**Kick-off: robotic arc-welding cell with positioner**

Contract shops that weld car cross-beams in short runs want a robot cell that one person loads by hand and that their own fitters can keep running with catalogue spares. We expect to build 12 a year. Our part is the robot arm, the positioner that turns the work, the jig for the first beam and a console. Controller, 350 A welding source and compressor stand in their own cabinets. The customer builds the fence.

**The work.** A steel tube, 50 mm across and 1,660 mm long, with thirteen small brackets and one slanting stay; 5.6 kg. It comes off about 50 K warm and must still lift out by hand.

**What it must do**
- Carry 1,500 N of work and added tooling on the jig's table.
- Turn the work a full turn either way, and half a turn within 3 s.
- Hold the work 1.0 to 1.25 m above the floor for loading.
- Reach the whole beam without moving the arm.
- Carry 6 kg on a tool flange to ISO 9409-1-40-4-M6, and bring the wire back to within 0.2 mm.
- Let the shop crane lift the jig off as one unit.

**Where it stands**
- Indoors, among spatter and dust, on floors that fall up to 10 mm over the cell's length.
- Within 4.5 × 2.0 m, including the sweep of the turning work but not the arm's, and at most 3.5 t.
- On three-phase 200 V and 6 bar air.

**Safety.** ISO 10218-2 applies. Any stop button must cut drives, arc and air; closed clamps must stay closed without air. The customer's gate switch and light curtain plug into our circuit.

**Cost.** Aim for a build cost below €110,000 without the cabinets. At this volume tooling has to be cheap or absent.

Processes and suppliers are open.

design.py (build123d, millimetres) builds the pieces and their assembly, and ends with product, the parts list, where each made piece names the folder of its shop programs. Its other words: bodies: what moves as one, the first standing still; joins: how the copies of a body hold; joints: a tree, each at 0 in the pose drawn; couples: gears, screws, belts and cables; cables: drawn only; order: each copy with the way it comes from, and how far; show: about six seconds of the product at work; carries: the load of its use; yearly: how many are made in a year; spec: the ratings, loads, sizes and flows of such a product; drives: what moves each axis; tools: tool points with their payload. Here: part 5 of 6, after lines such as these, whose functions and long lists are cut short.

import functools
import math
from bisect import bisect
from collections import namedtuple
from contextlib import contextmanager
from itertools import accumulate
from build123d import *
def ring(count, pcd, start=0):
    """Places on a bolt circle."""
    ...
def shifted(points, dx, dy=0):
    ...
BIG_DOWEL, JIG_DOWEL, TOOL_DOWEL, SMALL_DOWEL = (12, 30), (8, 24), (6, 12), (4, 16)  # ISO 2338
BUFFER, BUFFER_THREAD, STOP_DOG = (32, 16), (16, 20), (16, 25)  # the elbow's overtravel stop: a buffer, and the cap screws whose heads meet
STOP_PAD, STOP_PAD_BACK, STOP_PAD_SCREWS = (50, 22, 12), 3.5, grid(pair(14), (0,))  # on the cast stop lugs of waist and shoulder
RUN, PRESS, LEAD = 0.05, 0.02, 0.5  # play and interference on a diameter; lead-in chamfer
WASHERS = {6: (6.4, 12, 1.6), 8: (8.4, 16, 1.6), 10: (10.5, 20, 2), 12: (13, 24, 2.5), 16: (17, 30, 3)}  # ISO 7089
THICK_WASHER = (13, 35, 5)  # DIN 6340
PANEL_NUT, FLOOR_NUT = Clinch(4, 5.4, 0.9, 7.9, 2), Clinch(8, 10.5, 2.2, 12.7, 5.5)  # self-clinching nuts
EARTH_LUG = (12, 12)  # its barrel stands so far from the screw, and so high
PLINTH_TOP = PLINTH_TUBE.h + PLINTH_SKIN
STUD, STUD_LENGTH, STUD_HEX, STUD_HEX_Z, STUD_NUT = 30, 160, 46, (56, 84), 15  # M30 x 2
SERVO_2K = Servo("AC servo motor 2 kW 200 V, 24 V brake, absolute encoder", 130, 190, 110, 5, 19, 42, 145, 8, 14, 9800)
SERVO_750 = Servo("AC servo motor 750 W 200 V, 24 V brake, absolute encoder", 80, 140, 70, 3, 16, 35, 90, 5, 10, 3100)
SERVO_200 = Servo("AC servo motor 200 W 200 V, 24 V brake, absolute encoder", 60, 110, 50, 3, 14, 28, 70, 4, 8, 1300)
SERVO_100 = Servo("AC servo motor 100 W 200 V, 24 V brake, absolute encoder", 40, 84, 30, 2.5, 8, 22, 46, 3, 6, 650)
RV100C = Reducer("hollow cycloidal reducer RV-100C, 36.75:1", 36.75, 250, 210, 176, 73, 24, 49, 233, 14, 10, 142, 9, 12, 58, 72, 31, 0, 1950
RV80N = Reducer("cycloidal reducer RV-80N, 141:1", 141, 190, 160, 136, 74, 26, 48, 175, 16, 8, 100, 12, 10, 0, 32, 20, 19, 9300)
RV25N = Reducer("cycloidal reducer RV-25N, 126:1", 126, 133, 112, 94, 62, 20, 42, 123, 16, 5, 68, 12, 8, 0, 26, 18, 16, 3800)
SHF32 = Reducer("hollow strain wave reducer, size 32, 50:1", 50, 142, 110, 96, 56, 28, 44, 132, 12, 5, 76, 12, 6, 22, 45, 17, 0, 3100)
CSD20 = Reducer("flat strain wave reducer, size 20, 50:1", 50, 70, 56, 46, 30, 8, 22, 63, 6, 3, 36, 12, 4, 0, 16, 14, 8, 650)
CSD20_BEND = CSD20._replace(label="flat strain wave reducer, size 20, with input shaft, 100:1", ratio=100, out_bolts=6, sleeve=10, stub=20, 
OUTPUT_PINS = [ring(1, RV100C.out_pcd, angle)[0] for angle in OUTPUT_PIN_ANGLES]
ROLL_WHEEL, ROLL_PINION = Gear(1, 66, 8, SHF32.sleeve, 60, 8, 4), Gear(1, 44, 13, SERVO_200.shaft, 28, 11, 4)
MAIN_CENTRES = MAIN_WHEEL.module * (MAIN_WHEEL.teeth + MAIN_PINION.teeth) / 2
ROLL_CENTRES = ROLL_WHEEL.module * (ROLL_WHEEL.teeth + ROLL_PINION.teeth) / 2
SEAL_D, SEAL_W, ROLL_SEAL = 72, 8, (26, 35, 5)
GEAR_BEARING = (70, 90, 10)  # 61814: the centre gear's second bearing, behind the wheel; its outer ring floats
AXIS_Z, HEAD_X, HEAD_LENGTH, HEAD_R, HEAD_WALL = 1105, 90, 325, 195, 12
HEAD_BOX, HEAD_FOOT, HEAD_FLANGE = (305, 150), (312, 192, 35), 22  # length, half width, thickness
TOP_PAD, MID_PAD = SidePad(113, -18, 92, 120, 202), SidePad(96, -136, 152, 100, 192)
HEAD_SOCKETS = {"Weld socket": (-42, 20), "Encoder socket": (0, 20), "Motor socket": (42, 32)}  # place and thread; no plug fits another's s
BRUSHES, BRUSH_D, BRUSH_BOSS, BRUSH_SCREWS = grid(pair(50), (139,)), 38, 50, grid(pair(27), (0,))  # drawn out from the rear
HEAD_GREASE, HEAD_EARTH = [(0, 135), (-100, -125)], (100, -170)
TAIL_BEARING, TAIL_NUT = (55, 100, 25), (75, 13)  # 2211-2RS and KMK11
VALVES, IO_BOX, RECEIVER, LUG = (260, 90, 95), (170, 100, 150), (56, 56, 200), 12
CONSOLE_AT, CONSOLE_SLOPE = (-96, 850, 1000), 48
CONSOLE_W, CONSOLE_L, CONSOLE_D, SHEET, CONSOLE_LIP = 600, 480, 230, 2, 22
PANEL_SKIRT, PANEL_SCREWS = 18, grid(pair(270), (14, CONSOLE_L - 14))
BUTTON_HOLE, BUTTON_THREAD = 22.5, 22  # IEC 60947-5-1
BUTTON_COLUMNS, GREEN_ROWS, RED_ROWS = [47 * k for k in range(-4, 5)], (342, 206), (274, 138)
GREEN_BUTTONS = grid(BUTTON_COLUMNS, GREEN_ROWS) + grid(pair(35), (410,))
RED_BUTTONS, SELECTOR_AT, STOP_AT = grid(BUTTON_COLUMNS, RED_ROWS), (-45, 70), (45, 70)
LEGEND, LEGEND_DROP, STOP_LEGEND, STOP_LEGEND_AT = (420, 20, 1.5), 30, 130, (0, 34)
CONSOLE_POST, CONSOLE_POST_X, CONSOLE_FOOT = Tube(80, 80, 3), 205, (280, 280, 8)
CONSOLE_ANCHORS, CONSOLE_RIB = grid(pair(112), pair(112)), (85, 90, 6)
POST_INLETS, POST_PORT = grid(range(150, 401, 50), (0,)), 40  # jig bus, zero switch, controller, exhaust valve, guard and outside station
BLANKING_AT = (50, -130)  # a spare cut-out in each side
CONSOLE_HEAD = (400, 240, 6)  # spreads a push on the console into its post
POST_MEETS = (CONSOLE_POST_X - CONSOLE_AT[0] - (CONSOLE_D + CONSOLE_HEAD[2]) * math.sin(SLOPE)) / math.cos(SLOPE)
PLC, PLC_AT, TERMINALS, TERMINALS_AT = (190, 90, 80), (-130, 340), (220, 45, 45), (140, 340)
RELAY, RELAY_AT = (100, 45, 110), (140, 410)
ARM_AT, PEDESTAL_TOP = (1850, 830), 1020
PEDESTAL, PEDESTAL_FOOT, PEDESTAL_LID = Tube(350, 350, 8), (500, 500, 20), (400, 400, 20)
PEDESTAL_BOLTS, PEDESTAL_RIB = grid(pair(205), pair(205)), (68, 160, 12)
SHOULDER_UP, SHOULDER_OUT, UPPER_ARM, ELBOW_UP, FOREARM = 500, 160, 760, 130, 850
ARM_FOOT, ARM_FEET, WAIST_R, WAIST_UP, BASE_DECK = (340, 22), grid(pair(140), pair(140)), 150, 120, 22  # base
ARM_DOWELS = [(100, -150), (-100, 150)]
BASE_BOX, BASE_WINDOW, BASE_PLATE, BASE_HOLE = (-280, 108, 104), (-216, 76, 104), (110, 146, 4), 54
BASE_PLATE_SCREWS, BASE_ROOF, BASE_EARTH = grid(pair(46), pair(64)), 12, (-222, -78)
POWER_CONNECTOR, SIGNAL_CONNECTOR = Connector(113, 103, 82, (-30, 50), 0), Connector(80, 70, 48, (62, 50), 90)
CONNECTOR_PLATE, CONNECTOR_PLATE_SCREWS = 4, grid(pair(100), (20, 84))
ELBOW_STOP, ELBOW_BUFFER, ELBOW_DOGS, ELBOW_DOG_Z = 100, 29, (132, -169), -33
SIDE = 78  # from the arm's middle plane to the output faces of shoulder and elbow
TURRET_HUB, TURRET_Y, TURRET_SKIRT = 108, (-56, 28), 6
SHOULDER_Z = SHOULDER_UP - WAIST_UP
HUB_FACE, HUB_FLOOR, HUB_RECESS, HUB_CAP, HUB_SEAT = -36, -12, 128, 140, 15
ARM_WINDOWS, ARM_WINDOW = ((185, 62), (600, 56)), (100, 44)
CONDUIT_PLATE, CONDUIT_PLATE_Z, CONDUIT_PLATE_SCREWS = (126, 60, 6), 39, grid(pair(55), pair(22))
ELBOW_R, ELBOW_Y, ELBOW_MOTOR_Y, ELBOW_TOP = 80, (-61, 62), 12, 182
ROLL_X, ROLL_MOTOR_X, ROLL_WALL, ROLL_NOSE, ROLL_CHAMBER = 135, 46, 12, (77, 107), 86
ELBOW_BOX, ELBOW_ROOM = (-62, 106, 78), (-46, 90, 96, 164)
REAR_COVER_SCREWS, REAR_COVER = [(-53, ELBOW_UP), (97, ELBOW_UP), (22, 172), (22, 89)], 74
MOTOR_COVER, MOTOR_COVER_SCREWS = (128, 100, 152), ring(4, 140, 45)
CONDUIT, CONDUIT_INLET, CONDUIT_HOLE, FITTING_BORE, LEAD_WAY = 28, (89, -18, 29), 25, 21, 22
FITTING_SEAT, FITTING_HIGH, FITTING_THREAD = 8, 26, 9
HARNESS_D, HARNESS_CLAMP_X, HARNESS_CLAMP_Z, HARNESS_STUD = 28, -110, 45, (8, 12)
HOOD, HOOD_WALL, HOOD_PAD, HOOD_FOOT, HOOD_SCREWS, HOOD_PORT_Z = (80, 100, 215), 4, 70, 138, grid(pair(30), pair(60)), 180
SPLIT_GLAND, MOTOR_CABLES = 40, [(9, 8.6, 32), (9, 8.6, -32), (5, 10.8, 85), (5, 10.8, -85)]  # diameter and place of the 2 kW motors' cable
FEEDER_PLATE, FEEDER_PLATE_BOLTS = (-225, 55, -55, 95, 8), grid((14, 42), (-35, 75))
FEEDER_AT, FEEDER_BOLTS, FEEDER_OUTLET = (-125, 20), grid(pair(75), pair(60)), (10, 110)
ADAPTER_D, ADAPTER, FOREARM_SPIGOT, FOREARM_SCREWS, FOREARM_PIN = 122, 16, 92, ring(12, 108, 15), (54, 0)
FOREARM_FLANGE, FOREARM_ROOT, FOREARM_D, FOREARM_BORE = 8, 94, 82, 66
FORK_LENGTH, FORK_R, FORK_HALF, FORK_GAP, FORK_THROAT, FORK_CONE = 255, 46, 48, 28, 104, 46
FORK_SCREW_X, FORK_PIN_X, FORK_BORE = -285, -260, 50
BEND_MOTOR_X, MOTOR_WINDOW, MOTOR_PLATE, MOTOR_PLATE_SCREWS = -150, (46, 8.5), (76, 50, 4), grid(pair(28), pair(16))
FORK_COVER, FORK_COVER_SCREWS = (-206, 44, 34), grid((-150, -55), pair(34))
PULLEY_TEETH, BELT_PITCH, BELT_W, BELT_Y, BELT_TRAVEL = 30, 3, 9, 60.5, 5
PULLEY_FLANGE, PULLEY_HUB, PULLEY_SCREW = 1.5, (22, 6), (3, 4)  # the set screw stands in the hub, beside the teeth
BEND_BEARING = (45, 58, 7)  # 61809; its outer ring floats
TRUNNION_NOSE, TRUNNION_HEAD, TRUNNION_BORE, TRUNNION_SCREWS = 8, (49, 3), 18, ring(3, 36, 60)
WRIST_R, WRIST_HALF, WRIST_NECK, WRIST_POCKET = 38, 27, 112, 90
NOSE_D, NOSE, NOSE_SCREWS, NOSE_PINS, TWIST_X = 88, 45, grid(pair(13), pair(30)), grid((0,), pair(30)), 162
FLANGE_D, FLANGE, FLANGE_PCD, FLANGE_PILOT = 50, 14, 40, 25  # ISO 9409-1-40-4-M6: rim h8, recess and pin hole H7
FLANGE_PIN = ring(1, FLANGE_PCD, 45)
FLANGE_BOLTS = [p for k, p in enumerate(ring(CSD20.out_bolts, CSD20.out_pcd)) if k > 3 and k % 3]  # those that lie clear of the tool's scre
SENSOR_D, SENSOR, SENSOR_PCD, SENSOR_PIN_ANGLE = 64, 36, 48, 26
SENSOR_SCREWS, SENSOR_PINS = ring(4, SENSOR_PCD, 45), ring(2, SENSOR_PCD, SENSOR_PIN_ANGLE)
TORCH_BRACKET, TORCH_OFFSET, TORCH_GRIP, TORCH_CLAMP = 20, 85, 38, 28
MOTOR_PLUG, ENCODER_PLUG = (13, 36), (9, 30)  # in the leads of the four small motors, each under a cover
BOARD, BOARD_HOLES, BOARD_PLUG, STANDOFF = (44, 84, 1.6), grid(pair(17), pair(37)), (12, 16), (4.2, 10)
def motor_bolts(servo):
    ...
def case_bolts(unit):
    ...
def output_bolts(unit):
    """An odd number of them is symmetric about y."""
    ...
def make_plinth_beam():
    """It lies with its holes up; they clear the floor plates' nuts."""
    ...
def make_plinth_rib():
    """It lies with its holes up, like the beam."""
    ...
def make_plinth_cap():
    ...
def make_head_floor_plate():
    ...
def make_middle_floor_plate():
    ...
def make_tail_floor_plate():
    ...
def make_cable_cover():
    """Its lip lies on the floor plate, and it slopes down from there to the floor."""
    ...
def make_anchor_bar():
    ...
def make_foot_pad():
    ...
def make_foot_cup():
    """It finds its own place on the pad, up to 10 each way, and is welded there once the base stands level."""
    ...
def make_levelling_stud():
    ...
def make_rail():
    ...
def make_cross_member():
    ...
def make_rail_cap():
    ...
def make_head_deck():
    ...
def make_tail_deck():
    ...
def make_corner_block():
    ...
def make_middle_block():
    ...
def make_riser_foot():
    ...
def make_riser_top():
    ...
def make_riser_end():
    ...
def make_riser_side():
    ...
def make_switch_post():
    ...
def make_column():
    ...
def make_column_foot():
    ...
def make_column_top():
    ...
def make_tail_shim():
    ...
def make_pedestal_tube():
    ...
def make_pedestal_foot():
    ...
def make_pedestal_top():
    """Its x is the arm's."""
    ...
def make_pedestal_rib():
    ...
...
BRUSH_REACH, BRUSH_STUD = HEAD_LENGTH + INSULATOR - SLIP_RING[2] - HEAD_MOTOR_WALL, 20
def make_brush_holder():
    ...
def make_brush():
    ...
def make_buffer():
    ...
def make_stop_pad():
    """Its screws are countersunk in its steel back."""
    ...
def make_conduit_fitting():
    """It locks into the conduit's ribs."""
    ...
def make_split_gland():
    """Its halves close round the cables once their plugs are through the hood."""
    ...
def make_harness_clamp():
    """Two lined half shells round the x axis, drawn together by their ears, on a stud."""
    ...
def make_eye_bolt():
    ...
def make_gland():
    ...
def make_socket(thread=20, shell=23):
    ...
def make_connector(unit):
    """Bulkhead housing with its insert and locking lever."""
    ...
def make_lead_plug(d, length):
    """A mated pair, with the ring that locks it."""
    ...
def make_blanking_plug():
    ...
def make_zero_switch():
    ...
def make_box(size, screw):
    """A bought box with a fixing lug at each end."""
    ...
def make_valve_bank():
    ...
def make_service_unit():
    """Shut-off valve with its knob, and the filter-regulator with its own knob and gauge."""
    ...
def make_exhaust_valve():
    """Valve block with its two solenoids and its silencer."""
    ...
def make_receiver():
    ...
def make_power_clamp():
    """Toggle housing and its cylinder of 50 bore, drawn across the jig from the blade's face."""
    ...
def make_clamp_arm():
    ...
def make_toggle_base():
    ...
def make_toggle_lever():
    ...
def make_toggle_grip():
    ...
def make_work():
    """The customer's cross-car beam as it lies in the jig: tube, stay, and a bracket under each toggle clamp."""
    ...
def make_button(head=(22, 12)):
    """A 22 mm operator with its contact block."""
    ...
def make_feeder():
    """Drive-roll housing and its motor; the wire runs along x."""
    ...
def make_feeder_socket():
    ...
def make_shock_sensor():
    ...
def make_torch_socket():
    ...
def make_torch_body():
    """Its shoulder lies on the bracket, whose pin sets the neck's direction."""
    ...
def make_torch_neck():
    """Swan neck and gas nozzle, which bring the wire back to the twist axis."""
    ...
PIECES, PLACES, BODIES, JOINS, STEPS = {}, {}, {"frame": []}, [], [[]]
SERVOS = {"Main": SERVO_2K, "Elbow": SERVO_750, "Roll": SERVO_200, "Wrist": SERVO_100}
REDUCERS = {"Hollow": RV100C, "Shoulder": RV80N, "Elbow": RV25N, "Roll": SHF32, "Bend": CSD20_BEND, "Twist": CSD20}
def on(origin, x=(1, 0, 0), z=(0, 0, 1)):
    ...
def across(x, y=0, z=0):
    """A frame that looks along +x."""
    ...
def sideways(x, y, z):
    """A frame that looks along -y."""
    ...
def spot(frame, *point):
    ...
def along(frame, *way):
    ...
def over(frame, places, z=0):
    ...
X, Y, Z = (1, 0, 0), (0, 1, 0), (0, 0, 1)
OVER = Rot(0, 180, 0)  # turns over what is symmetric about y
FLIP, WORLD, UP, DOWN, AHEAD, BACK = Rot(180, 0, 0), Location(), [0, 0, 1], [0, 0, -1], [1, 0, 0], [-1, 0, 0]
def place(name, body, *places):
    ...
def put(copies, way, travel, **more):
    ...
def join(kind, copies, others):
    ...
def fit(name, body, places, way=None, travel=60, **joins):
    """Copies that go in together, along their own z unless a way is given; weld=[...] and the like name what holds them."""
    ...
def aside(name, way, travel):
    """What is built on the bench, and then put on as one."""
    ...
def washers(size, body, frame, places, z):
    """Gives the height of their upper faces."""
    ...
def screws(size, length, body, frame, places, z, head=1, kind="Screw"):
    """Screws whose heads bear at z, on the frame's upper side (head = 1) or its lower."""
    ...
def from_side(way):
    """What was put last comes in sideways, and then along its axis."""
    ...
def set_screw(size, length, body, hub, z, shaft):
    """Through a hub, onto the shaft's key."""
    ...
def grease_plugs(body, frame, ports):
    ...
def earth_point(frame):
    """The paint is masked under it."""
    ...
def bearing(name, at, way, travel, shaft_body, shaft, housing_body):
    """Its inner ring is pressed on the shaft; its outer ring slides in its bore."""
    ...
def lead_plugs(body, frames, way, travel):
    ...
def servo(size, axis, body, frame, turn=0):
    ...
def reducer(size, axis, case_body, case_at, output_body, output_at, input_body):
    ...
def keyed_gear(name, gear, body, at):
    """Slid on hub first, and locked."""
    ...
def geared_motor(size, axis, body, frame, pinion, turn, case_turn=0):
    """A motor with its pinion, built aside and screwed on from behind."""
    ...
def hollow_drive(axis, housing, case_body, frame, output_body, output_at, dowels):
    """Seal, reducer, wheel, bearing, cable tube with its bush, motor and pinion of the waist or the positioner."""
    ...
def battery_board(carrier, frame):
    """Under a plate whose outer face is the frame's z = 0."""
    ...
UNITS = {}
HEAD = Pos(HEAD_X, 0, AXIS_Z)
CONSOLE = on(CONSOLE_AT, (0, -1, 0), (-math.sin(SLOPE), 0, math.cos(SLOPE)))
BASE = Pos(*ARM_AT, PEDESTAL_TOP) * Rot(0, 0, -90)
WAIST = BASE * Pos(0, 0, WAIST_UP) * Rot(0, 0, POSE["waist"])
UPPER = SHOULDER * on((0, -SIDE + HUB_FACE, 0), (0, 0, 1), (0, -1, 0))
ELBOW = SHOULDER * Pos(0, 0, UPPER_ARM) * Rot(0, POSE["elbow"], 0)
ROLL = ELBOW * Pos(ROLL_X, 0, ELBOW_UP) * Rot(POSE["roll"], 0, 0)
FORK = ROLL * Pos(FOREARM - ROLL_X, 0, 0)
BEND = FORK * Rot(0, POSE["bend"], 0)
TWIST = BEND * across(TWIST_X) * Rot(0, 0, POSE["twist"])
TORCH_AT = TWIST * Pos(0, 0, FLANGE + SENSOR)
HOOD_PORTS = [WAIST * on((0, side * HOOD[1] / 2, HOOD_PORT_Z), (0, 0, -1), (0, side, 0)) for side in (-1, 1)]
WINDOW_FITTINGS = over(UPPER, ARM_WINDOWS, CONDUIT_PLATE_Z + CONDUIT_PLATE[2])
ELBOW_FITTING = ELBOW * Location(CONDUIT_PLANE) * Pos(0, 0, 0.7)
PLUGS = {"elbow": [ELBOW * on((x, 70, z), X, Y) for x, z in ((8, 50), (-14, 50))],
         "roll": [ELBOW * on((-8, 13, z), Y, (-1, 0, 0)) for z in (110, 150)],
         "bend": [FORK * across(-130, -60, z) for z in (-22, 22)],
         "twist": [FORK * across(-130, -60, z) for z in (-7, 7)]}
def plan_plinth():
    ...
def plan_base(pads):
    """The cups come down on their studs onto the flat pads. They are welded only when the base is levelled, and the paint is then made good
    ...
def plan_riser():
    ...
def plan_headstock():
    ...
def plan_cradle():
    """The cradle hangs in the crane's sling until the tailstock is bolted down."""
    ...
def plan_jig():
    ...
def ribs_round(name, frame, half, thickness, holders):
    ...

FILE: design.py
def plan_console():
    floor = Pos(CONSOLE_POST_X, CONSOLE_AT[1], PLINTH_TOP)
    with aside("console", UP, 100):
        foot = fit("Console foot", "frame", floor)
        post = fit("Console post", "frame", floor * on((0, 0, CONSOLE_FOOT[2]), (0, 0, 1), (0, 1, 0)), UP, weld=foot)
        inlets = [floor * on((0, CONSOLE_POST.h / 2, CONSOLE_FOOT[2] + high), z=Y) for high, _ in POST_INLETS]
        fit("Socket", "frame", inlets[:-2])
        fit("Guard socket", "frame", inlets[-2])
        fit("Station socket", "frame", inlets[-1])
        ribs_round("Console rib", floor * Pos(0, 0, CONSOLE_FOOT[2]), CONSOLE_POST.w / 2, CONSOLE_RIB[2], foot + post)
        head = fit("Console head", "frame", CONSOLE * Pos(0, POST_MEETS, -CONSOLE_D - CONSOLE_HEAD[2]), weld=post)
        with aside("console body", along(CONSOLE, 0, 0, 1), 60):
            shell = fit("Console body", "frame", CONSOLE, weld=head)
            fit("Clinch nut", "frame", [at * FLIP for at in over(CONSOLE, CONSOLE_MOUNTS, -CONSOLE_D)], press=shell)
            fit("Clinch nut", "frame", [at * FLIP for at in over(CONSOLE, PANEL_SCREWS, -SHEET)], travel=10, press=shell)
            from_side(along(CONSOLE, CONSOLE_W, 0, 0))
        for x, way in ((-CONSOLE_W / 2, -1), (CONSOLE_INSIDE, 1)):
            fit("Console side", "frame", CONSOLE * across(x), along(CONSOLE, way, 0, 0), weld=shell)
            spare = CONSOLE * on((way * CONSOLE_W / 2, *BLANKING_AT), Y, (way, 0, 0))
            fit("Blanking plug", "frame", spare)
            fit("Button nut", "frame", spare * Pos(0, 0, -SHEET) * FLIP, travel=15)
            from_side(along(CONSOLE, 0, 0, CONSOLE_D))
        for name, size, at in (("PLC", PLC, PLC_AT), ("Terminal strip", TERMINALS, TERMINALS_AT), ("Safety relay", RELAY, RELAY_AT)):
            fit(name, "frame", CONSOLE * Pos(*at, SHEET - CONSOLE_D), travel=250)
            screws(4, 8, "frame", CONSOLE * Pos(*at, SHEET - CONSOLE_D), lugs(size), 4)
        with aside("panel", along(CONSOLE, 0, 0, 1), 80):
            panel = fit("Console panel", "frame", CONSOLE)
            fit("Legend strip", "frame", over(CONSOLE, [(0, y - LEGEND_DROP) for y in GREEN_ROWS + RED_ROWS], SHEET), glue=panel)
            fit("Stop legend", "frame", CONSOLE * Pos(*STOP_LEGEND_AT, SHEET), glue=panel)
            for name, places in (("Green button", GREEN_BUTTONS), ("Red button", RED_BUTTONS), ("Selector", [SELECTOR_AT]), ("Stop button", [STOP_AT])):
                fit(name, "frame", over(CONSOLE, places, SHEET))
            fit("Button nut", "frame", [at * FLIP for at in over(CONSOLE, PANEL_HOLES)])
        screws(4, 8, "frame", CONSOLE, PANEL_SCREWS, SHEET, kind="Button screw")
    screws(8, 20, "frame", floor, CONSOLE_ANCHORS, CONSOLE_FOOT[2])


def plan_pedestal():
    floor, z = Pos(*ARM_AT, PLINTH_TOP), PEDESTAL_FOOT[2]
    with aside("pedestal", UP, 100):
        foot = fit("Pedestal foot", "frame", floor)
        tube = fit("Pedestal tube", "frame", floor * on((0, 0, z), (0, 0, 1), (0, -1, 0)), UP, weld=foot)
        ribs_round("Pedestal rib", floor * Pos(0, 0, z), PEDESTAL.w / 2, PEDESTAL_RIB[2], foot + tube)
        top = fit("Pedestal top", "frame", BASE * Pos(0, 0, -PEDESTAL_LID[2]), weld=tube)
        fit("Big dowel", "frame", over(BASE, ARM_DOWELS, -BIG_DOWEL[1] / 2), travel=20, press=top)
    screws(16, 45, "frame", floor, PEDESTAL_BOLTS, z)


def inline_drive(axis, size, motor_size, body, frame, behind, output_at, lengths, case_turn=0):
    """A reducer from one side and its motor, in line, from the other."""
    unit, motor = REDUCERS[size], SERVOS[motor_size]
    parts = reducer(size, axis, body, frame, "upper arm", output_at, f"{axis} rotor")
    put(parts, along(frame, 0, 0, 1), 100)
    screws(unit.screw, lengths[0], body, frame, case_bolts(unit), -unit.front)
    drive = servo(motor_size, axis, body, frame * Pos(0, 0, -behind) * Rot(0, 0, case_turn), -case_turn)
    put(drive, along(frame, 0, 0, -1), 100)
    screws(motor.screw, lengths[1], body, frame, motor_bolts(motor), -behind - motor.flange, -1)


def hub_screws(x, unit):
    bolts = shifted(output_bolts(unit), x)
    screws(unit.out_screw, 40, "upper arm", UPPER, bolts, washers(unit.out_screw, "upper arm", UPPER, bolts, HUB_FLOOR))

def plan_waist():
    with aside("waist", UP, 100):
        turret = fit("Turret", "turret", WAIST)
        hollow_drive("waist", turret, "turret", WAIST * on((0, 0, 0), (0, 1, 0), (0, 0, -1)), "frame", BASE * Pos(0, 0, WAIST_UP) * OVER, OUTPUT_PINS[:1])
        for plane in WAIST_PADS + SHOULDER_PADS:
            fit("Stop pad", "turret", WAIST * Location(plane), travel=30)
            screws(5, 12, "turret", WAIST * Location(plane), STOP_PAD_SCREWS, STOP_PAD_BACK, kind="Flat screw")
        with aside("arm base", DOWN, 60):
            fit("Arm base", "frame", BASE)
            fit("Harness clamp", "frame", BASE * Pos(HARNESS_CLAMP_X, 0, HARNESS_CLAMP_Z), DOWN, 120)
            earth_point(BASE * Pos(*BASE_EARTH, BASE_BOX[2] - BASE_ROOF) * FLIP)
            lid = BASE * Pos(BASE_WINDOW[0], 0, BASE_BOX[2])
            with aside("base plate", UP, 40):  # it comes off with the turret turned aside
                battery_board(fit("Base plate", "frame", lid), lid * Pos(0, 0, BASE_PLATE[2]))
            screws(5, 10, "frame", lid, BASE_PLATE_SCREWS, BASE_PLATE[2], kind="Button screw")
        screws(12, 45, "frame", BASE, output_bolts(RV100C), WAIST_UP - BASE_DECK, -1)
        grease_plugs("turret", WAIST, WAIST_PORTS + SHOULDER_PORTS)
        with aside("harness hood", UP, 200):
            fit("Harness hood", "turret", WAIST)
            for name, nut, port in zip(("Conduit fitting", "Split gland"), ("Fitting nut", "Gland nut"), HOOD_PORTS):
                fit(name, "turret", port, travel=20)
                fit(nut, "turret", port * Pos(0, 0, -HOOD_WALL) * FLIP, travel=12)
                from_side([0, 0, -100])
        screws(5, 16, "turret", WAIST, HOOD_SCREWS, HOOD_FOOT, kind="Button screw")
    screws(16, 40, "frame", BASE, ARM_FEET, ARM_FOOT[1])
    rear = BASE * across(BASE_BOX[0] - CONNECTOR_PLATE)
    with aside("connector plate", along(BASE, -1, 0, 0), 40):
        fit("Connector plate", "frame", rear)
        for name, unit in (("Power connector", POWER_CONNECTOR), ("Signal connector", SIGNAL_CONNECTOR)):
            at = rear * Pos(*unit.at) * Rot(0, 0, unit.turn) * FLIP
            fit(name, "frame", at)
            screws(4, 10, "frame", at, connector_screws(unit), 5)
    screws(5, 12, "frame", rear, CONNECTOR_PLATE_SCREWS, 0, -1, "Button screw")
    inline_drive("shoulder", "Shoulder", "Main", "turret", WAIST * sideways(SHOULDER_OUT, -SIDE, SHOULDER_Z), SIDE + TURRET_Y[1], UPPER * Pos(0, 0, HUB_FACE), (35, 25))
    with aside("upper arm", along(UPPER, 0, 0, 1), 60):
        fit("Upper arm", "upper arm", UPPER)
        fit("Conduit plate", "upper arm", over(UPPER, ARM_WINDOWS, CONDUIT_PLATE_Z))
        screws(5, 16, "upper arm", UPPER, WINDOW_SCREWS, CONDUIT_PLATE_Z + CONDUIT_PLATE[2], kind="Button screw")
        fit("Conduit fitting", "upper arm", WINDOW_FITTINGS)
        screws(*STOP_DOG, "upper arm", UPPER, ARM_DOGS, ELBOW_DOG_Z, -1)
    hub_screws(*HUBS[0])


def plan_elbow():
    roll = ELBOW * across(ROLL_X, 0, ELBOW_UP)
    with aside("elbow", along(ELBOW, 0, 1, 0), 100):
        housing = fit("Elbow housing", "elbow", ELBOW)
        fit("Roll seal", "elbow", roll * Pos(0, 0, ROLL_GEARS - ROLL_X - ROLL_SEAL[2] - 1), press=housing)
        fit("Conduit fitting", "elbow", ELBOW_FITTING)
        grease_plugs("elbow", ELBOW, ELBOW_PORTS + ROLL_PORTS)
        fit("Buffer", "elbow", ELBOW * sideways(0, ELBOW_BOX[0], 0) * Pos(*ELBOW_BUFFER_AT))
        inline_drive("elbow", "Elbow", "Elbow", "elbow", ELBOW * sideways(0, -SIDE, 0), SIDE + ELBOW_MOTOR_Y, UPPER * Pos(UPPER_ARM, 0, HUB_FACE), (30, 20), 180)
        lead_plugs("elbow", PLUGS["elbow"], along(ELBOW, 0, 1, 0), 100)
        cover = ELBOW * sideways(0, ELBOW_Y[1], 0) * FLIP
        fit("Elbow motor cover", "elbow", cover, travel=120)
        screws(4, 12, "elbow", cover, MOTOR_COVER_SCREWS, 5)
        with aside("roll gearing", along(roll, 0, 0, 1), 100):
            parts = reducer("Roll", "roll", "elbow", roll, "forearm", ROLL * across(0), "roll input")
            put(parts, along(roll, 0, 0, 1), 60)
            UNITS["roll"]["wheel"] = keyed_gear("Roll wheel", ROLL_WHEEL, "roll input", roll * Pos(0, 0, -SHF32.length - SHF32.stub))
        screws(SHF32.screw, 25, "elbow", roll, case_bolts(SHF32), -SHF32.front)
        geared_motor("Roll", "roll", "elbow", roll * Pos(ROLL_CENTRES, 0, ROLL_MOTOR_X - ROLL_X), ROLL_PINION, 180 / ROLL_PINION.teeth)
        lead_plugs("elbow", PLUGS["roll"], along(ELBOW, -1, 0, 0), 100)
        rear = ELBOW * on((0, 0, 0), (0, -1, 0), (-1, 0, 0))
        fit("Elbow rear cover", "elbow", rear, travel=100)
        screws(4, 12, "elbow", rear, [(-y, z) for y, z in REAR_COVER_SCREWS], 5)
    hub_screws(*HUBS[1])
    hubs = [(x, 0) for x, _ in HUBS]
    fit("Hub cap", "upper arm", over(UPPER, hubs, HUB_SEAT))
    screws(6, 20, "upper arm", UPPER, hubs, washers(6, "upper arm", UPPER, hubs, HUB_FLOOR + 6))
    fit("Feeder plate", "elbow", ELBOW * Pos(0, 0, ELBOW_TOP))
    screws(6, 16, "elbow", ELBOW, FEEDER_PLATE_BOLTS, FEEDER_Z)
    with aside("feeder", along(ELBOW, 0, 0, 1), 60):
        fit("Wire feeder", "elbow", FEEDER_FRAME)
        fit("Feeder socket", "elbow", FEEDER_FRAME, along(ELBOW, 1, 0, 0), 30)
    screws(6, 16, "elbow", FEEDER_FRAME, FEEDER_BOLTS, 6)


FEEDER_Z = ELBOW_TOP + FEEDER_PLATE[4]
FEEDER_FRAME = ELBOW * Pos(*FEEDER_AT, FEEDER_Z)


def plan_wrist():
    tube, left, right = ROLL * across(0), along(FORK, 0, 1, 0), along(FORK, 0, -1, 0)
    bend, twist, nose = FORK * sideways(0, WRIST_HALF, 0), BEND * across(TWIST_X), BEND * across(WRIST_NECK)
    adapter = fit("Forearm adapter", "forearm", tube)
    screws(SHF32.out_screw, 16, "forearm", tube, output_bolts(SHF32), ADAPTER_SEAT)
    fit("Small dowel", "forearm", tube * Pos(*FOREARM_PIN, ADAPTER + FOREARM_FLANGE - SMALL_DOWEL[1] - 1), travel=20, press=adapter)
    with aside("wrist", along(FORK, 1, 0, 0), 20):
        fork = fit("Wrist fork", "forearm", FORK)
        fit("Tool dowel", "forearm", FORK * Location(FORK_PIN_PLANE) * Pos(FORK_PIN_X, 0, FORK_PIN_FOOT), travel=20, press=fork)
        fit("Forearm", "forearm", tube, along(FORK, -1, 0, 0), 80, press=fork)
        for plane in FORK_SCREW_PLANES:
            screws(6, 12, "forearm", FORK * Location(plane), [(FORK_SCREW_X, 0)], FOREARM_D / 2 - 3, kind="Button screw")
        housing = fit("Wrist housing", "wrist", BEND, along(FORK, 1, 0, 0), 150)
        parts = reducer("Bend", "bend", "forearm", bend, "wrist", BEND * sideways(0, WRIST_HALF, 0), "bend input")
        put(parts, left, 60)
        screws(CSD20.out_screw, 20, "wrist", BEND * sideways(0, 0, 0), output_bolts(CSD20_BEND), WRIST_BOLT_SEAT)
        outer = BEND * sideways(0, -FORK_HALF, 0)
        with aside("trunnion", right, 40):
            bearing("Bend", outer * Pos(0, 0, -BEND_BEARING[2]), left, 40, "wrist", fit("Trunnion", "wrist", outer), "forearm")
        screws(4, 35, "wrist", outer, TRUNNION_SCREWS, TRUNNION_HEAD[1])
        screws(CSD20.screw, 20, "forearm", bend, case_bolts(CSD20), -CSD20.back, -1)
        motor = FORK * on((BEND_MOTOR_X, FORK_HALF, 0), (1, 0, 0), (0, 1, 0))
        with aside("bend motor", left, 120):
            drive = servo("Wrist", "bend", "forearm", motor)
            put(drive, right, 60)
            fit("Motor plate", "forearm", motor)
            screws(3, 10, "forearm", motor, motor_bolts(SERVO_100), -SERVO_100.flange, -1)
        screws(4, 12, "forearm", motor, MOTOR_PLATE_SCREWS, MOTOR_PLATE[2])
        belt = FORK * on((0, BELT_Y, 0), (1, 0, 0), (0, 1, 0))
        hub_first = belt * Pos(BEND_MOTOR_X, 0, BELT_W) * FLIP
        UNITS["bend"]["pinion"] = fit("Motor pulley", "bend rotor", hub_first, left)[0]
        set_screw(*PULLEY_SCREW, "bend rotor", hub_first, PULLEY_SCREW_Z, SERVO_100.shaft)
        UNITS["bend"]["wheel"] = fit("Bend pulley", "bend input", belt)[0]
        set_screw(*PULLEY_SCREW, "bend input", belt, PULLEY_SCREW_Z, CSD20_BEND.sleeve)
        STEPS[-1].append({"put": place("Bend belt", "forearm", belt), "in_place": "wound"})  # it is endless, and slipped on with the motor slid forward
        fit("Small dowel", "wrist", over(nose, NOSE_PINS, -SMALL_DOWEL[1] / 2), travel=12, press=housing)
        with aside("twist motor", along(BEND, 1, 0, 0), 100):
            fit("Wrist nose", "wrist", nose)
            drive = servo("Wrist", "twist", "wrist", nose)
            put(drive, along(BEND, -1, 0, 0), 40)
            screws(3, 12, "wrist", nose, motor_bolts(SERVO_100), -SERVO_100.flange, -1)
        screws(4, 20, "wrist", nose, NOSE_SCREWS, 12)
        parts = reducer("Twist", "twist", "wrist", twist, "flange", TWIST * Rot(0, 0, 180 / CSD20.out_bolts), "twist rotor")
        put(parts, along(BEND, 1, 0, 0), 60)
        screws(CSD20.screw, 20, "wrist", twist, case_bolts(CSD20), -CSD20.front)
        fit("Tool flange", "flange", TWIST)
        screws(4, 12, "flange", TWIST, FLANGE_BOLTS, 6)
    for side in (1, -1):
        screws(5, 20, "forearm", tube, [at for at in FOREARM_SCREWS if side * at[1] > 0], ADAPTER + FOREARM_FLANGE)
        from_side(along(tube, 0, side * 150, 0))
    for axis in ("bend", "twist"):  # the leads are drawn through and plugged before the covers go on
        lead_plugs("forearm", PLUGS[axis], right, 30)
    for side in (1, -1):
        face = FORK * on((0, side * FORK_HALF, 0), (1, 0, 0), (0, side, 0))
        fit("Fork cover", "forearm", face)
        screws(4, 12, "forearm", face, FORK_COVER_SCREWS, 5)
    with aside("shock sensor", along(TWIST, 0, 0, 1), 60):
        sensor = fit("Shock sensor", "flange", TWIST * Pos(0, 0, FLANGE))
        fit("Tool dowel", "flange", over(TWIST, FLANGE_PIN, FLANGE - TOOL_DOWEL[1] / 2), along(TWIST, 0, 0, -1), 10, press=sensor)
        fit("Small dowel", "flange", over(TORCH_AT, SENSOR_PINS, -SMALL_DOWEL[1] / 2), travel=10, press=sensor)
    screws(6, 20, "flange", TWIST, ring(4, FLANGE_PCD), FLANGE + 10)
    STEPS[-1][-1]["travel"] += SENSOR
    from_side([0, -400, 0])
    holder = fit("Torch bracket", "flange", TORCH_AT)
    screws(5, 30, "flange", TORCH_AT, SENSOR_SCREWS, TORCH_BRACKET)
    outward = along(TORCH_AT, 0, 1, 0)
    fit("Tool dowel", "flange", TORCH_AT * sideways(0, TORCH_PIN_TIP, 0) * Pos(*TORCH_PIN_AT), outward, 30, press=holder)
    torch = [place(f"Torch {part}", "flange", TORCH_AT)[0] for part in ("body", "socket", "neck")]
    put(torch, outward, 40)
    join("clamp", holder + fit("Torch cap", "flange", TORCH_AT, outward, 30), torch[:1])
    screws(6, 40, "flange", TORCH_AT * sideways(0, 0, 0), TORCH_SCREWS, -TORCH_OFFSET - 27, -1)


plan_base(plan_plinth())
plan_riser()
plan_headstock()
plan_cradle()
plan_jig()
plan_console()
plan_pedestal()
plan_waist()
plan_elbow()
plan_wrist()


def copies(name, piece):
    return [at * piece for at in PLACES[name]]


if __name__ == "__main__":
    assembly = Compound(children=[
        *copies("Plinth beam", make_plinth_beam()),  # Plinth beam
        *copies("Plinth rib", make_plinth_rib()),  # Plinth rib
        *copies("Plinth cap", make_plinth_cap()),  # Plinth cap
        *copies("Anchor bar", make_anchor_bar()),  # Anchor bar
        *copies("Head floor plate", make_head_floor_plate()),  # Head floor plate
        *copies("Floor nut", make_clinch_nut(FLOOR_NUT)),  # Floor nut
        *copies("Middle floor plate", make_middle_floor_plate()),  # Middle floor plate
        *copies("Tail floor plate", make_tail_floor_plate()),  # Tail floor plate
        *copies("Foot pad", make_foot_pad()),  # Foot pad
        *copies("Cable cover", make_cable_cover()),  # Cable cover
        *copies("Foot cup", make_foot_cup()),  # Foot cup
        *copies("Rail", make_rail()),  # Rail
        *copies("Cross member", make_cross_member()),  # Cross member
        *copies("Rail cap", make_rail_cap()),  # Rail cap
        *copies("Head deck", make_head_deck()),  # Head deck
        *copies("Tail deck", make_tail_deck()),  # Tail deck
        *copies("Corner block", make_corner_block()),  # Corner block
        *copies("Middle block", make_middle_block()),  # Middle block
        *copies("Levelling stud", make_levelling_stud()),  # Levelling stud
        *copies("Stud locknut", make_nut(STUD, STUD_HEX, STUD_NUT)),  # Stud locknut
        *copies("Riser foot", make_riser_foot()),  # Riser foot
        *copies("Riser side", make_riser_side()),  # Riser side
        *copies("Riser end", make_riser_end()),  # Riser end
        *copies("Riser top", make_riser_top()),  # Riser top
        *copies("Switch post", make_switch_post()),  # Switch post
        *copies("Washer M16", make_ring(*WASHERS[16])),  # Washer M16
        *copies("Zero switch", make_zero_switch()),  # Zero switch
        *copies("Headstock housing", make_headstock_housing()),  # Headstock housing
        *copies("Shaft seal", make_ring(RV100C.hollow, SEAL_D + PRESS, SEAL_W)),  # Shaft seal
        *copies("Hollow reducer case", make_reducer_case(RV100C)),  # Hollow reducer case
        *copies("Hollow reducer output", make_reducer_output(RV100C)),  # Hollow reducer output
        *copies("Hollow reducer input", make_reducer_input(RV100C)),  # Hollow reducer input
        *copies("Hollow reducer O-ring", make_reducer_o_ring(RV100C)),  # Hollow reducer O-ring
        *copies("Main wheel", make_main_wheel()),  # Main wheel
        *copies("Gear inner ring", make_inner_ring(GEAR_BEARING)),  # Gear inner ring
        *copies("Gear outer ring", make_outer_ring(GEAR_BEARING)),  # Gear outer ring
        *copies("Cable tube", make_cable_tube()),  # Cable tube
        *copies("Tube bush", make_tube_bush()),  # Tube bush
        *copies("Big dowel", make_dowel(*BIG_DOWEL)),  # Big dowel
        *copies("Main rotor", make_servo_rotor(SERVO_2K)),  # Main rotor
        *copies("Main stator", make_servo_stator(SERVO_2K)),  # Main stator
        *copies("Main brake", make_servo_brake(SERVO_2K)),  # Main brake
        *copies("Main encoder", make_servo_encoder(SERVO_2K)),  # Main encoder
        *copies("Main motor O-ring", make_servo_o_ring(SERVO_2K)),  # Main motor O-ring
        *copies("Main pinion", make_main_pinion()),  # Main pinion
        *copies("Brush holder", make_brush_holder()),  # Brush holder
        *copies("Brush", make_brush()),  # Brush
        *copies("Washer M6", make_ring(*WASHERS[6])),  # Washer M6
        *copies("Earth lug", make_earth_lug()),  # Earth lug
        *copies("Insulating disc", make_insulating_disc()),  # Insulating disc
        *copies("Faceplate", make_faceplate()),  # Faceplate
        *copies("Dowel bush", make_dowel_bush()),  # Dowel bush
        *copies("Slip ring", make_slip_ring()),  # Slip ring
        *copies("Bolt sleeve", make_bolt_sleeve()),  # Bolt sleeve
        *copies("Thick washer", make_ring(*THICK_WASHER)),  # Thick washer
        *copies("Headstock cover", make_headstock_cover()),  # Headstock cover
        *copies("Cable flange", make_cable_flange()),  # Cable flange
        *copies("Cable gland", make_gland()),  # Cable gland
        *copies("Battery hatch", make_battery_hatch()),  # Battery hatch
        *copies("Standoff", make_ring(3, *STANDOFF)),  # Standoff
        *copies("Battery board", make_battery_board()),  # Battery board
        *copies("Inspection cover", make_inspection_cover()),  # Inspection cover
        *copies("Socket plate", make_socket_plate()),  # Socket plate
        *copies("Weld socket", make_socket()),  # Weld socket
        *copies("Encoder socket", make_socket(20, 17)),  # Encoder socket
        *copies("Motor socket", make_socket(32, 40)),  # Motor socket
        *copies("Eye bolt", make_eye_bolt()),  # Eye bolt
        *copies("Air service unit", make_service_unit()),  # Air service unit
        *copies("Exhaust valve", make_exhaust_valve()),  # Exhaust valve
        *copies("Centring ring", make_centring_ring()),  # Centring ring
        *copies("Cradle beam", make_cradle_beam()),  # Cradle beam
        *copies("Head swing arm", make_head_swing_arm()),  # Head swing arm
        *copies("Tail swing arm", make_tail_swing_arm()),  # Tail swing arm
        *copies("Cradle gusset", make_cradle_gusset()),  # Cradle gusset
        *copies("Cradle pad", make_cradle_pad()),  # Cradle pad
        *copies("Tail shaft", make_tail_shaft()),  # Tail shaft
        *copies("Column foot", make_column_foot()),  # Column foot
        *copies("Column", make_column()),  # Column
        *copies("Column top", make_column_top()),  # Column top
        *copies("Tail shim", make_tail_shim()),  # Tail shim
        *copies("Tail housing", make_tail_housing()),  # Tail housing
        *copies("Tail inner ring", make_inner_ring(TAIL_BEARING)),  # Tail inner ring
        *copies("Tail outer ring", make_outer_ring(TAIL_BEARING)),  # Tail outer ring
        *copies("Tail locknut", make_ring(TAIL_BEARING[0], *TAIL_NUT)),  # Tail locknut
        *copies("Tail cover", make_tail_cover()),  # Tail cover
        *copies("Dowel", make_dowel(16, 50)),  # Dowel
        *copies("Weight arm", make_weight_arm()),  # Weight arm
        *copies("Weight plate", make_weight_plate()),  # Weight plate
        *copies("Nut M16", make_lock_nut()),  # Nut M16
        *copies("Jig foot", make_jig_foot()),  # Jig foot
        *copies("Slotted jig foot", make_slotted_jig_foot()),  # Slotted jig foot
        *copies("Jig rail", make_jig_rail()),  # Jig rail
        *copies("Jig end", make_jig_end()),  # Jig end
        *copies("Lifting eye", make_lifting_eye()),  # Lifting eye
        *copies("Jig table", make_jig_table()),  # Jig table
        *copies("Washer M10", make_ring(*WASHERS[10])),  # Washer M10
        *copies("Clamp dowel", make_dowel(*JIG_DOWEL)),  # Clamp dowel
        *copies("Valve bank", make_valve_bank()),  # Valve bank
        *copies("Jig IO box", make_box(IO_BOX, 6)),  # Jig IO box
        *copies("Air receiver", make_receiver()),  # Air receiver
        *copies("Riser shim", make_riser_shim()),  # Riser shim
        *copies("Blade riser", make_blade_riser()),  # Blade riser
        *copies("Blade", make_blade()),  # Blade
        *copies("End stop", make_end_stop()),  # End stop
        *copies("Post shim", make_post_shim()),  # Post shim
        *copies("Post foot", make_post_foot()),  # Post foot
        *copies("Clamp post", make_clamp_post()),  # Clamp post
        *copies("Short head", make_short_head()),  # Short head
        *copies("Rest pin", make_rest_pin()),  # Rest pin
        *copies("Middle head", make_middle_head()),  # Middle head
        *copies("Long head", make_long_head()),  # Long head
        *copies("Stay head", make_stay_head()),  # Stay head
        *copies("Work", make_work()),  # Work
        *copies("Power clamp", make_power_clamp()),  # Power clamp
        *copies("Clamp arm", make_clamp_arm()),  # Clamp arm
        *copies("Finger shim", make_finger_shim()),  # Finger shim
        *copies("Clamp finger", make_clamp_finger()),  # Clamp finger
        *copies("Bright power clamp", make_power_clamp()),  # Bright power clamp
        *copies("Toggle base", make_toggle_base()),  # Toggle base
        *copies("Toggle lever", make_toggle_lever()),  # Toggle lever
        *copies("Toggle grip", make_toggle_grip()),  # Toggle grip
        *copies("Washer M12", make_ring(*WASHERS[12])),  # Washer M12
        *copies("Console foot", make_console_foot()),  # Console foot
        *copies("Console post", make_console_post()),  # Console post
        *copies("Socket", make_socket()),  # Socket
        *copies("Guard socket", make_socket(20, 12)),  # Guard socket
        *copies("Station socket", make_socket(20, 17)),  # Station socket
        *copies("Console rib", make_console_rib()),  # Console rib
        *copies("Console head", make_console_head()),  # Console head
        *copies("Console body", make_console_body()),  # Console body
        *copies("Clinch nut", make_clinch_nut(PANEL_NUT)),  # Clinch nut
        *copies("Console side", make_console_side()),  # Console side
        *copies("Blanking plug", make_blanking_plug()),  # Blanking plug
        *copies("Button nut", make_ring(BUTTON_THREAD, 29, 7)),  # Button nut
        *copies("PLC", make_box(PLC, 4)),  # PLC
        *copies("Terminal strip", make_box(TERMINALS, 4)),  # Terminal strip
        *copies("Safety relay", make_box(RELAY, 4)),  # Safety relay
        *copies("Console panel", make_console_panel()),  # Console panel
        *copies("Legend strip", make_legend_strip()),  # Legend strip
        *copies("Stop legend", make_stop_legend()),  # Stop legend
        *copies("Green button", make_button()),  # Green button
        *copies("Red button", make_button()),  # Red button
        *copies("Selector", make_button((24, 20))),  # Selector
        *copies("Stop button", make_button((40, 26))),  # Stop button
        *copies("Pedestal foot", make_pedestal_foot()),  # Pedestal foot
        *copies("Pedestal tube", make_pedestal_tube()),  # Pedestal tube
        *copies("Pedestal rib", make_pedestal_rib()),  # Pedestal rib
        *copies("Pedestal top", make_pedestal_top()),  # Pedestal top
        *copies("Turret", make_turret()),  # Turret
        *copies("Stop pad", make_stop_pad()),  # Stop pad
        *copies("Harness hood", make_harness_hood()),  # Harness hood
        *copies("Split gland", make_split_gland()),  # Split gland
        *copies("Fitting nut", make_nut(CONDUIT_HOLE, 32, FITTING_THREAD - HOOD_WALL)),  # Fitting nut
        *copies("Gland nut", make_nut(SPLIT_GLAND, 46, FITTING_THREAD - HOOD_WALL)),  # Gland nut
        *copies("Buffer", make_buffer()),  # Buffer
        *copies("Arm base", make_arm_base()),  # Arm base
        *copies("Harness clamp", make_harness_clamp()),  # Harness clamp
        *copies("Base plate", make_base_plate()),  # Base plate
        *copies("Connector plate", make_connector_plate()),  # Connector plate
        *copies("Power connector", make_connector(POWER_CONNECTOR)),  # Power connector
        *copies("Signal connector", make_connector(SIGNAL_CONNECTOR)),  # Signal connector
        *copies("Shoulder reducer case", make_reducer_case(RV80N)),  # Shoulder reducer case
        *copies("Shoulder reducer output", make_reducer_output(RV80N)),  # Shoulder reducer output
        *copies("Shoulder reducer input", make_reducer_input(RV80N)),  # Shoulder reducer input
        *copies("Shoulder reducer O-ring", make_reducer_o_ring(RV80N)),  # Shoulder reducer O-ring
        *copies("Upper arm", make_upper_arm()),  # Upper arm
        *copies("Conduit plate", make_conduit_plate()),  # Conduit plate
        *copies("Elbow housing", make_elbow_housing()),  # Elbow housing

        *copies("Roll seal", make_ring(ROLL_SEAL[0], ROLL_SEAL[1] + PRESS, ROLL_SEAL[2])),  # Roll seal
        *copies("Conduit fitting", make_conduit_fitting()),  # Conduit fitting
        *copies("Elbow reducer case", make_reducer_case(RV25N)),  # Elbow reducer case
        *copies("Elbow reducer output", make_reducer_output(RV25N)),  # Elbow reducer output
        *copies("Elbow reducer input", make_reducer_input(RV25N)),  # Elbow reducer input
        *copies("Elbow reducer O-ring", make_reducer_o_ring(RV25N)),  # Elbow reducer O-ring
        *copies("Elbow rotor", make_servo_rotor(SERVO_750)),  # Elbow rotor
        *copies("Elbow stator", make_servo_stator(SERVO_750)),  # Elbow stator
        *copies("Elbow brake", make_servo_brake(SERVO_750)),  # Elbow brake
        *copies("Elbow encoder", make_servo_encoder(SERVO_750)),  # Elbow encoder
        *copies("Elbow motor O-ring", make_servo_o_ring(SERVO_750)),  # Elbow motor O-ring
        *copies("Motor plug", make_lead_plug(*MOTOR_PLUG)),  # Motor plug
        *copies("Encoder plug", make_lead_plug(*ENCODER_PLUG)),  # Encoder plug
        *copies("Elbow motor cover", make_elbow_motor_cover()),  # Elbow motor cover
        *copies("Roll reducer case", make_reducer_case(SHF32)),  # Roll reducer case
        *copies("Roll reducer output", make_reducer_output(SHF32)),  # Roll reducer output
        *copies("Roll reducer input", make_reducer_input(SHF32)),  # Roll reducer input
        *copies("Roll reducer O-ring", make_reducer_o_ring(SHF32)),  # Roll reducer O-ring
        *copies("Roll wheel", make_roll_wheel()),  # Roll wheel
        *copies("Roll rotor", make_servo_rotor(SERVO_200)),  # Roll rotor
        *copies("Roll stator", make_servo_stator(SERVO_200)),  # Roll stator
        *copies("Roll brake", make_servo_brake(SERVO_200)),  # Roll brake
        *copies("Roll encoder", make_servo_encoder(SERVO_200)),  # Roll encoder
        *copies("Roll motor O-ring", make_servo_o_ring(SERVO_200)),  # Roll motor O-ring
        *copies("Roll pinion", make_roll_pinion()),  # Roll pinion
        *copies("Elbow rear cover", make_elbow_rear_cover()),  # Elbow rear cover
        *copies("Washer M8", make_ring(*WASHERS[8])),  # Washer M8
        *copies("Hub cap", make_hub_cap()),  # Hub cap
        *copies("Feeder plate", make_feeder_plate()),  # Feeder plate
        *copies("Wire feeder", make_feeder()),  # Wire feeder
        *copies("Feeder socket", make_feeder_socket()),  # Feeder socket
        *copies("Forearm adapter", make_forearm_adapter()),  # Forearm adapter
        *copies("Small dowel", make_dowel(*SMALL_DOWEL)),  # Small dowel
        *copies("Wrist fork", make_wrist_fork()),  # Wrist fork
        *copies("Tool dowel", make_dowel(*TOOL_DOWEL)),  # Tool dowel
        *copies("Forearm", make_forearm()),  # Forearm
        *copies("Wrist housing", make_wrist_housing()),  # Wrist housing
        *copies("Bend reducer case", make_reducer_case(CSD20_BEND)),  # Bend reducer case
        *copies("Bend reducer output", make_reducer_output(CSD20_BEND)),  # Bend reducer output
        *copies("Bend reducer input", make_reducer_input(CSD20_BEND)),  # Bend reducer input
        *copies("Trunnion", make_trunnion()),  # Trunnion
        *copies("Bend inner ring", make_inner_ring(BEND_BEARING)),  # Bend inner ring
        *copies("Bend outer ring", make_outer_ring(BEND_BEARING)),  # Bend outer ring
        *copies("Wrist rotor", make_servo_rotor(SERVO_100)),  # Wrist rotor
        *copies("Wrist stator", make_servo_stator(SERVO_100)),  # Wrist stator
        *copies("Wrist brake", make_servo_brake(SERVO_100)),  # Wrist brake
        *copies("Wrist encoder", make_servo_encoder(SERVO_100)),  # Wrist encoder
        *copies("Motor plate", make_motor_plate()),  # Motor plate
        *copies("Motor pulley", make_pulley(SERVO_100.shaft)),  # Motor pulley
        *copies("Bend pulley", make_pulley(CSD20_BEND.sleeve)),  # Bend pulley
        *copies("Bend belt", make_belt()),  # Bend belt
        *copies("Fork cover", make_fork_cover()),  # Fork cover
        *copies("Wrist nose", make_wrist_nose()),  # Wrist nose
        *copies("Twist reducer case", make_reducer_case(CSD20)),  # Twist reducer case
        *copies("Twist reducer output", make_reducer_output(CSD20)),  # Twist reducer output
        *copies("Twist reducer input", make_reducer_input(CSD20)),  # Twist reducer input
        *copies("Tool flange", make_tool_flange()),  # Tool flange
        *copies("Shock sensor", make_shock_sensor()),  # Shock sensor
        *copies("Torch bracket", make_torch_bracket()),  # Torch bracket
        *copies("Torch body", make_torch_body()),  # Torch body
        *copies("Torch socket", make_torch_socket()),  # Torch socket
        *copies("Torch neck", make_torch_neck()),  # Torch neck
        *copies("Torch cap", make_torch_cap()),  # Torch cap
        *copies("Bolt M10x16", make_screw("ISO4017", 10, 16)),  # Bolt M10x16
        *copies("Bolt M12x12", make_screw("ISO4017", 12, 12)),  # Bolt M12x12
        *copies("Bolt M16x40", make_screw("ISO4017", 16, 40)),  # Bolt M16x40
        *copies("Bolt M16x200", make_screw("ISO4017", 16, 200)),  # Bolt M16x200
        *copies("Button screw M4x8", make_screw("ISO7380", 4, 8)),  # Button screw M4x8
        *copies("Button screw M5x6", make_screw("ISO7380", 5, 6)),  # Button screw M5x6
        *copies("Button screw M5x8", make_screw("ISO7380", 5, 8)),  # Button screw M5x8
        *copies("Button screw M5x10", make_screw("ISO7380", 5, 10)),  # Button screw M5x10
        *copies("Button screw M5x12", make_screw("ISO7380", 5, 12)),  # Button screw M5x12
        *copies("Button screw M5x16", make_screw("ISO7380", 5, 16)),  # Button screw M5x16
        *copies("Button screw M6x12", make_screw("ISO7380", 6, 12)),  # Button screw M6x12
        *copies("Flat screw M5x12", make_screw("ISO10642", 5, 12)),  # Flat screw M5x12
        *copies("Flat screw M8x30", make_screw("ISO10642", 8, 30)),  # Flat screw M8x30
        *copies("Screw M3x6", make_screw("ISO4762", 3, 6)),  # Screw M3x6
        *copies("Screw M3x10", make_screw("ISO4762", 3, 10)),  # Screw M3x10
        *copies("Screw M3x12", make_screw("ISO4762", 3, 12)),  # Screw M3x12
        *copies("Screw M3x20", make_screw("ISO4762", 3, 20)),  # Screw M3x20
        *copies("Screw M4x8", make_screw("ISO4762", 4, 8)),  # Screw M4x8
        *copies("Screw M4x10", make_screw("ISO4762", 4, 10)),  # Screw M4x10
        *copies("Screw M4x12", make_screw("ISO4762", 4, 12)),  # Screw M4x12
        *copies("Screw M4x16", make_screw("ISO4762", 4, 16)),  # Screw M4x16
        *copies("Screw M4x20", make_screw("ISO4762", 4, 20)),  # Screw M4x20
        *copies("Screw M4x35", make_screw("ISO4762", 4, 35)),  # Screw M4x35
        *copies("Screw M5x20", make_screw("ISO4762", 5, 20)),  # Screw M5x20
        *copies("Screw M5x25", make_screw("ISO4762", 5, 25)),  # Screw M5x25
        *copies("Screw M5x30", make_screw("ISO4762", 5, 30)),  # Screw M5x30
        *copies("Screw M6x10", make_screw("ISO4762", 6, 10)),  # Screw M6x10
        *copies("Screw M6x12", make_screw("ISO4762", 6, 12)),  # Screw M6x12
        *copies("Screw M6x16", make_screw("ISO4762", 6, 16)),  # Screw M6x16
        *copies("Screw M6x20", make_screw("ISO4762", 6, 20)),  # Screw M6x20
        *copies("Screw M6x25", make_screw("ISO4762", 6, 25)),  # Screw M6x25
        *copies("Screw M6x40", make_screw("ISO4762", 6, 40)),  # Screw M6x40
        *copies("Screw M8x20", make_screw("ISO4762", 8, 20)),  # Screw M8x20
        *copies("Screw M8x25", make_screw("ISO4762", 8, 25)),  # Screw M8x25
        *copies("Screw M8x35", make_screw("ISO4762", 8, 35)),  # Screw M8x35
        *copies("Screw M8x40", make_screw("ISO4762", 8, 40)),  # Screw M8x40
        *copies("Screw M10x25", make_screw("ISO4762", 10, 25)),  # Screw M10x25
        *copies("Screw M10x40", make_screw("ISO4762", 10, 40)),  # Screw M10x40
        *copies("Screw M12x12", make_screw("ISO4762", 12, 12)),  # Screw M12x12
        *copies("Screw M12x16", make_screw("ISO4762", 12, 16)),  # Screw M12x16
        *copies("Screw M12x30", make_screw("ISO4762", 12, 30)),  # Screw M12x30
        *copies("Screw M12x45", make_screw("ISO4762", 12, 45)),  # Screw M12x45
        *copies("Screw M12x60", make_screw("ISO4762", 12, 60)),  # Screw M12x60
        *copies("Screw M16x25", make_screw("ISO4762", 16, 25)),  # Screw M16x25
        *copies("Screw M16x40", make_screw("ISO4762", 16, 40)),  # Screw M16x40
        *copies("Screw M16x45", make_screw("ISO4762", 16, 45)),  # Screw M16x45
        *copies("Screw M16x50", make_screw("ISO4762", 16, 50)),  # Screw M16x50
        *copies("Screw M16x55", make_screw("ISO4762", 16, 55)),  # Screw M16x55
        *copies("Screw M16x75", make_screw("ISO4762", 16, 75)),  # Screw M16x75
        *copies("Set screw M3x4", make_screw("ISO4026", 3, 4)),  # Set screw M3x4
        *copies("Set screw M4x5", make_screw("ISO4026", 4, 5)),  # Set screw M4x5
        *copies("Set screw M5x6", make_screw("ISO4026", 5, 6)),  # Set screw M5x6
        *copies("Set screw M8x6", make_screw("ISO4026", 8, 6)),  # Set screw M8x6
        *copies("Set screw M8x10", make_screw("ISO4026", 8, 10)),  # Set screw M8x10
    ])


# ======================================================================== cables and hoses
# Controller, welding source and compressor stand in cabinets of their own, and are left out.
#   200 V, 60 A peak   seven servo amplifiers, one for each motor: 33 A peak for 2 kW, 17 A for 750 W, 7 A for 200 W, 3 A for 100 W.
#                      The arm's six power cables start at the base's power connector: waist, shoulder and elbow on its nine 40 A contacts, the
#                      wrist's three motors on nine of its 10 A contacts. The positioner's starts at the headstock's 70 A motor socket.
#   24 V, 6 A          a brake output beside each amplifier, in that motor's power cable: twelve more 10 A contacts, and two of the motor socket's.
#   5 V, 1 A           an encoder input on each amplifier. The arm's six encoder cables start at the base's signal connector, four contacts each; the
#                      positioner's at the headstock's encoder socket. There each battery board joins the cables' battery cores, and holds them at 3.6 V.
#                      The 2 kW motors have a socket for each cable, the four small ones a plug in each lead, under a cover.
#   24 V, 4 A          console: the controller's socket, fused terminal strip, PLC, safety relay. Each button has a lead to the PLC and a common. The zero
#                      switch is a PLC input. The bus cable runs through the positioner to the jig's I/O box, which drives the valves and reads the
#                      clamps' sensors and the pressure switch.
#   Safety circuit     The console stands inside the guard, and is for setting up. The cell is run from the station on the outside of the customer's fence,
#                      which is left out with the fence. Two channels each go to the safety relay: from the station socket, the station's stop button, with
#                      its reset, start and clamp buttons; from the guard socket, gate switch and light curtain; from the controller's socket, the
#                      pendant's stop button and three-position enabling switch; and the console's own stop button and mode key. Without the station
#                      plugged in, nothing starts. The relay's outputs go by the controller's socket to the amplifiers' safe-torque-off and safe-speed inputs
#                      and the welding source, and by a socket of its own to the exhaust valve, whose two feedback switches it reads. Any stop button cuts all.
#                      Automatic: drives, arc and air are live only with the guard shut and after a reset from outside; the console's buttons are dead.
#                      Set-up: with the guard open and no arc, an axis creeps at 250 mm/s at most, or one clamp moves, only while one hand holds the
#                      enabling switch and the other a button. The amplifiers' safe position limits keep the arm off the console, and guard the
#                      positioner's coil, for it turns further than a stop would let it.
#   34 V, 350 A        welding source: 70 mm2 to the feeder, beside the wire's conduit, the gas hose and the feeder's 24 V 4 A; the torch cable takes all
#                      of them and the breakaway switch's lead to the torch. The return goes from the work by the jig, a 70 mm2 strap, the
#                      faceplate, its copper slip ring and both brushes to the headstock's weld socket.
#   Earth              from the motor socket and the power connector to a lug and screw of its own in the headstock and in the arm's base. The jig is insulated from both.
#   Air, 5 bar         compressor, lockable shut-off valve, filter-regulator, safe exhaust valve; through the positioner to the receiver, the valve bank, and
#                      both ends of each clamp cylinder. When the relay drops, the exhaust valve empties hose and receiver, and the 5/3 valves spring to the
#                      middle and vent both ends of every cylinder: a clamp in mid-stroke goes limp, and a shut one stays shut by its toggle lock. After
#                      a reset the pressure rises softly.
CABLES = []
MINUS_X, MINUS_Y, MINUS_Z = (-1, 0, 0), (0, -1, 0), (0, 0, -1)


def via(body, frame, *points):
    """Places of a cable's way: (x, y, z), or (x, y, z, heading)."""
    return [(body, Vector(spot(frame, *p[:3])), Vector(along(frame, *p[3])) if len(p) > 3 else None) for p in points]


def headed(way):
    """Where no heading is given, the cable runs evenly between its neighbours."""
    chords = [(b[1] - a[1]).normalized() for a, b in zip(way, way[1:])]
    means = [a + b for a, b in zip([chords[0], *chords], [*chords, chords[-1]])]
    return [(body, at, (mean if heading is None else heading).normalized()) for (body, at, heading), mean in zip(way, means)]


def strand(way, side, apart, turn=0):
    """One cable of a bundle: so far from the way, and turned about it from the direction side at its start."""
    side, out = Vector(side), []
    for body, at, heading in headed(way):
        side = (side - heading * side.dot(heading)).normalized()
        out.append((body, at + side.rotate(Axis((0, 0, 0), heading), turn) * apart, heading))
    return out


def cable(d, way, finish="black rubber"):
    CABLES.append({"d": d, "finish": finish, "through": [[body, [round(v, 2) for v in at], [round(v, 4) for v in heading]] for body, at, heading in headed(way)]})


def wire_headstock():
    weld, signal, power = ([(MID_PAD.x + x, y, MID_PAD.z, MINUS_Y) for y in (MID_PAD.y - 2, HEAD_BOX[1] - HEAD_WALL)] for x, _ in HEAD_SOCKETS.values())
    stud, (near, far) = HEAD_MOTOR_WALL - BRUSH_STUD, BRUSHES
    cable(10, via("frame", HEAD, *power, (power[0][0] - 10, 83, -130, MINUS_Y)), "orange rubber")
    cable(4, via("frame", HEAD, *power, (160, 112, -160), (HEAD_MOTOR_WALL - EARTH_LUG[1], HEAD_EARTH[0] + EARTH_LUG[0], HEAD_EARTH[1], X)), "green rubber")
    cable(6, via("frame", HEAD, *signal, (66, 106, -120), (31, ENCODER_SOCKET, -MAIN_CENTRES, MINUS_Y)))
    cable(15, via("frame", HEAD, *weld, (54, 92, -88, Z), (70, 110, 40), (118, 72, 122), (stud, *far, X)))
    cable(10, via("frame", HEAD, (stud + 1, far[0] - 8, far[1], MINUS_Y), (stud - 4, 0, far[1] + 8), (stud + 1, near[0] + 8, near[1], MINUS_Y)))
    cable(3, via("frame", PLACES["Battery board"][0], (*BOARD_PLUG, BOARD[2] + 7, Z)) + via("frame", HEAD, (40, 20, -215), (80, 100, -175), *[(*at[:3], Y) for at in signal[::-1]]))


def through_plug(body, at, size):
    """The harness's end at a plug, and the start of the motor's lead."""
    return via(body, at, (0, 0, 0, Z)), via(body, at, (0, 0, size[1], Z))


def through_fitting(body, at, way=1):
    """Its inner end, the conduit's seat and its mouth; outward, or inward."""
    return via(body, at, *[(0, 0, z, (0, 0, way)) for z in (-FITTING_THREAD, FITTING_SEAT, FITTING_HIGH)[::way]])
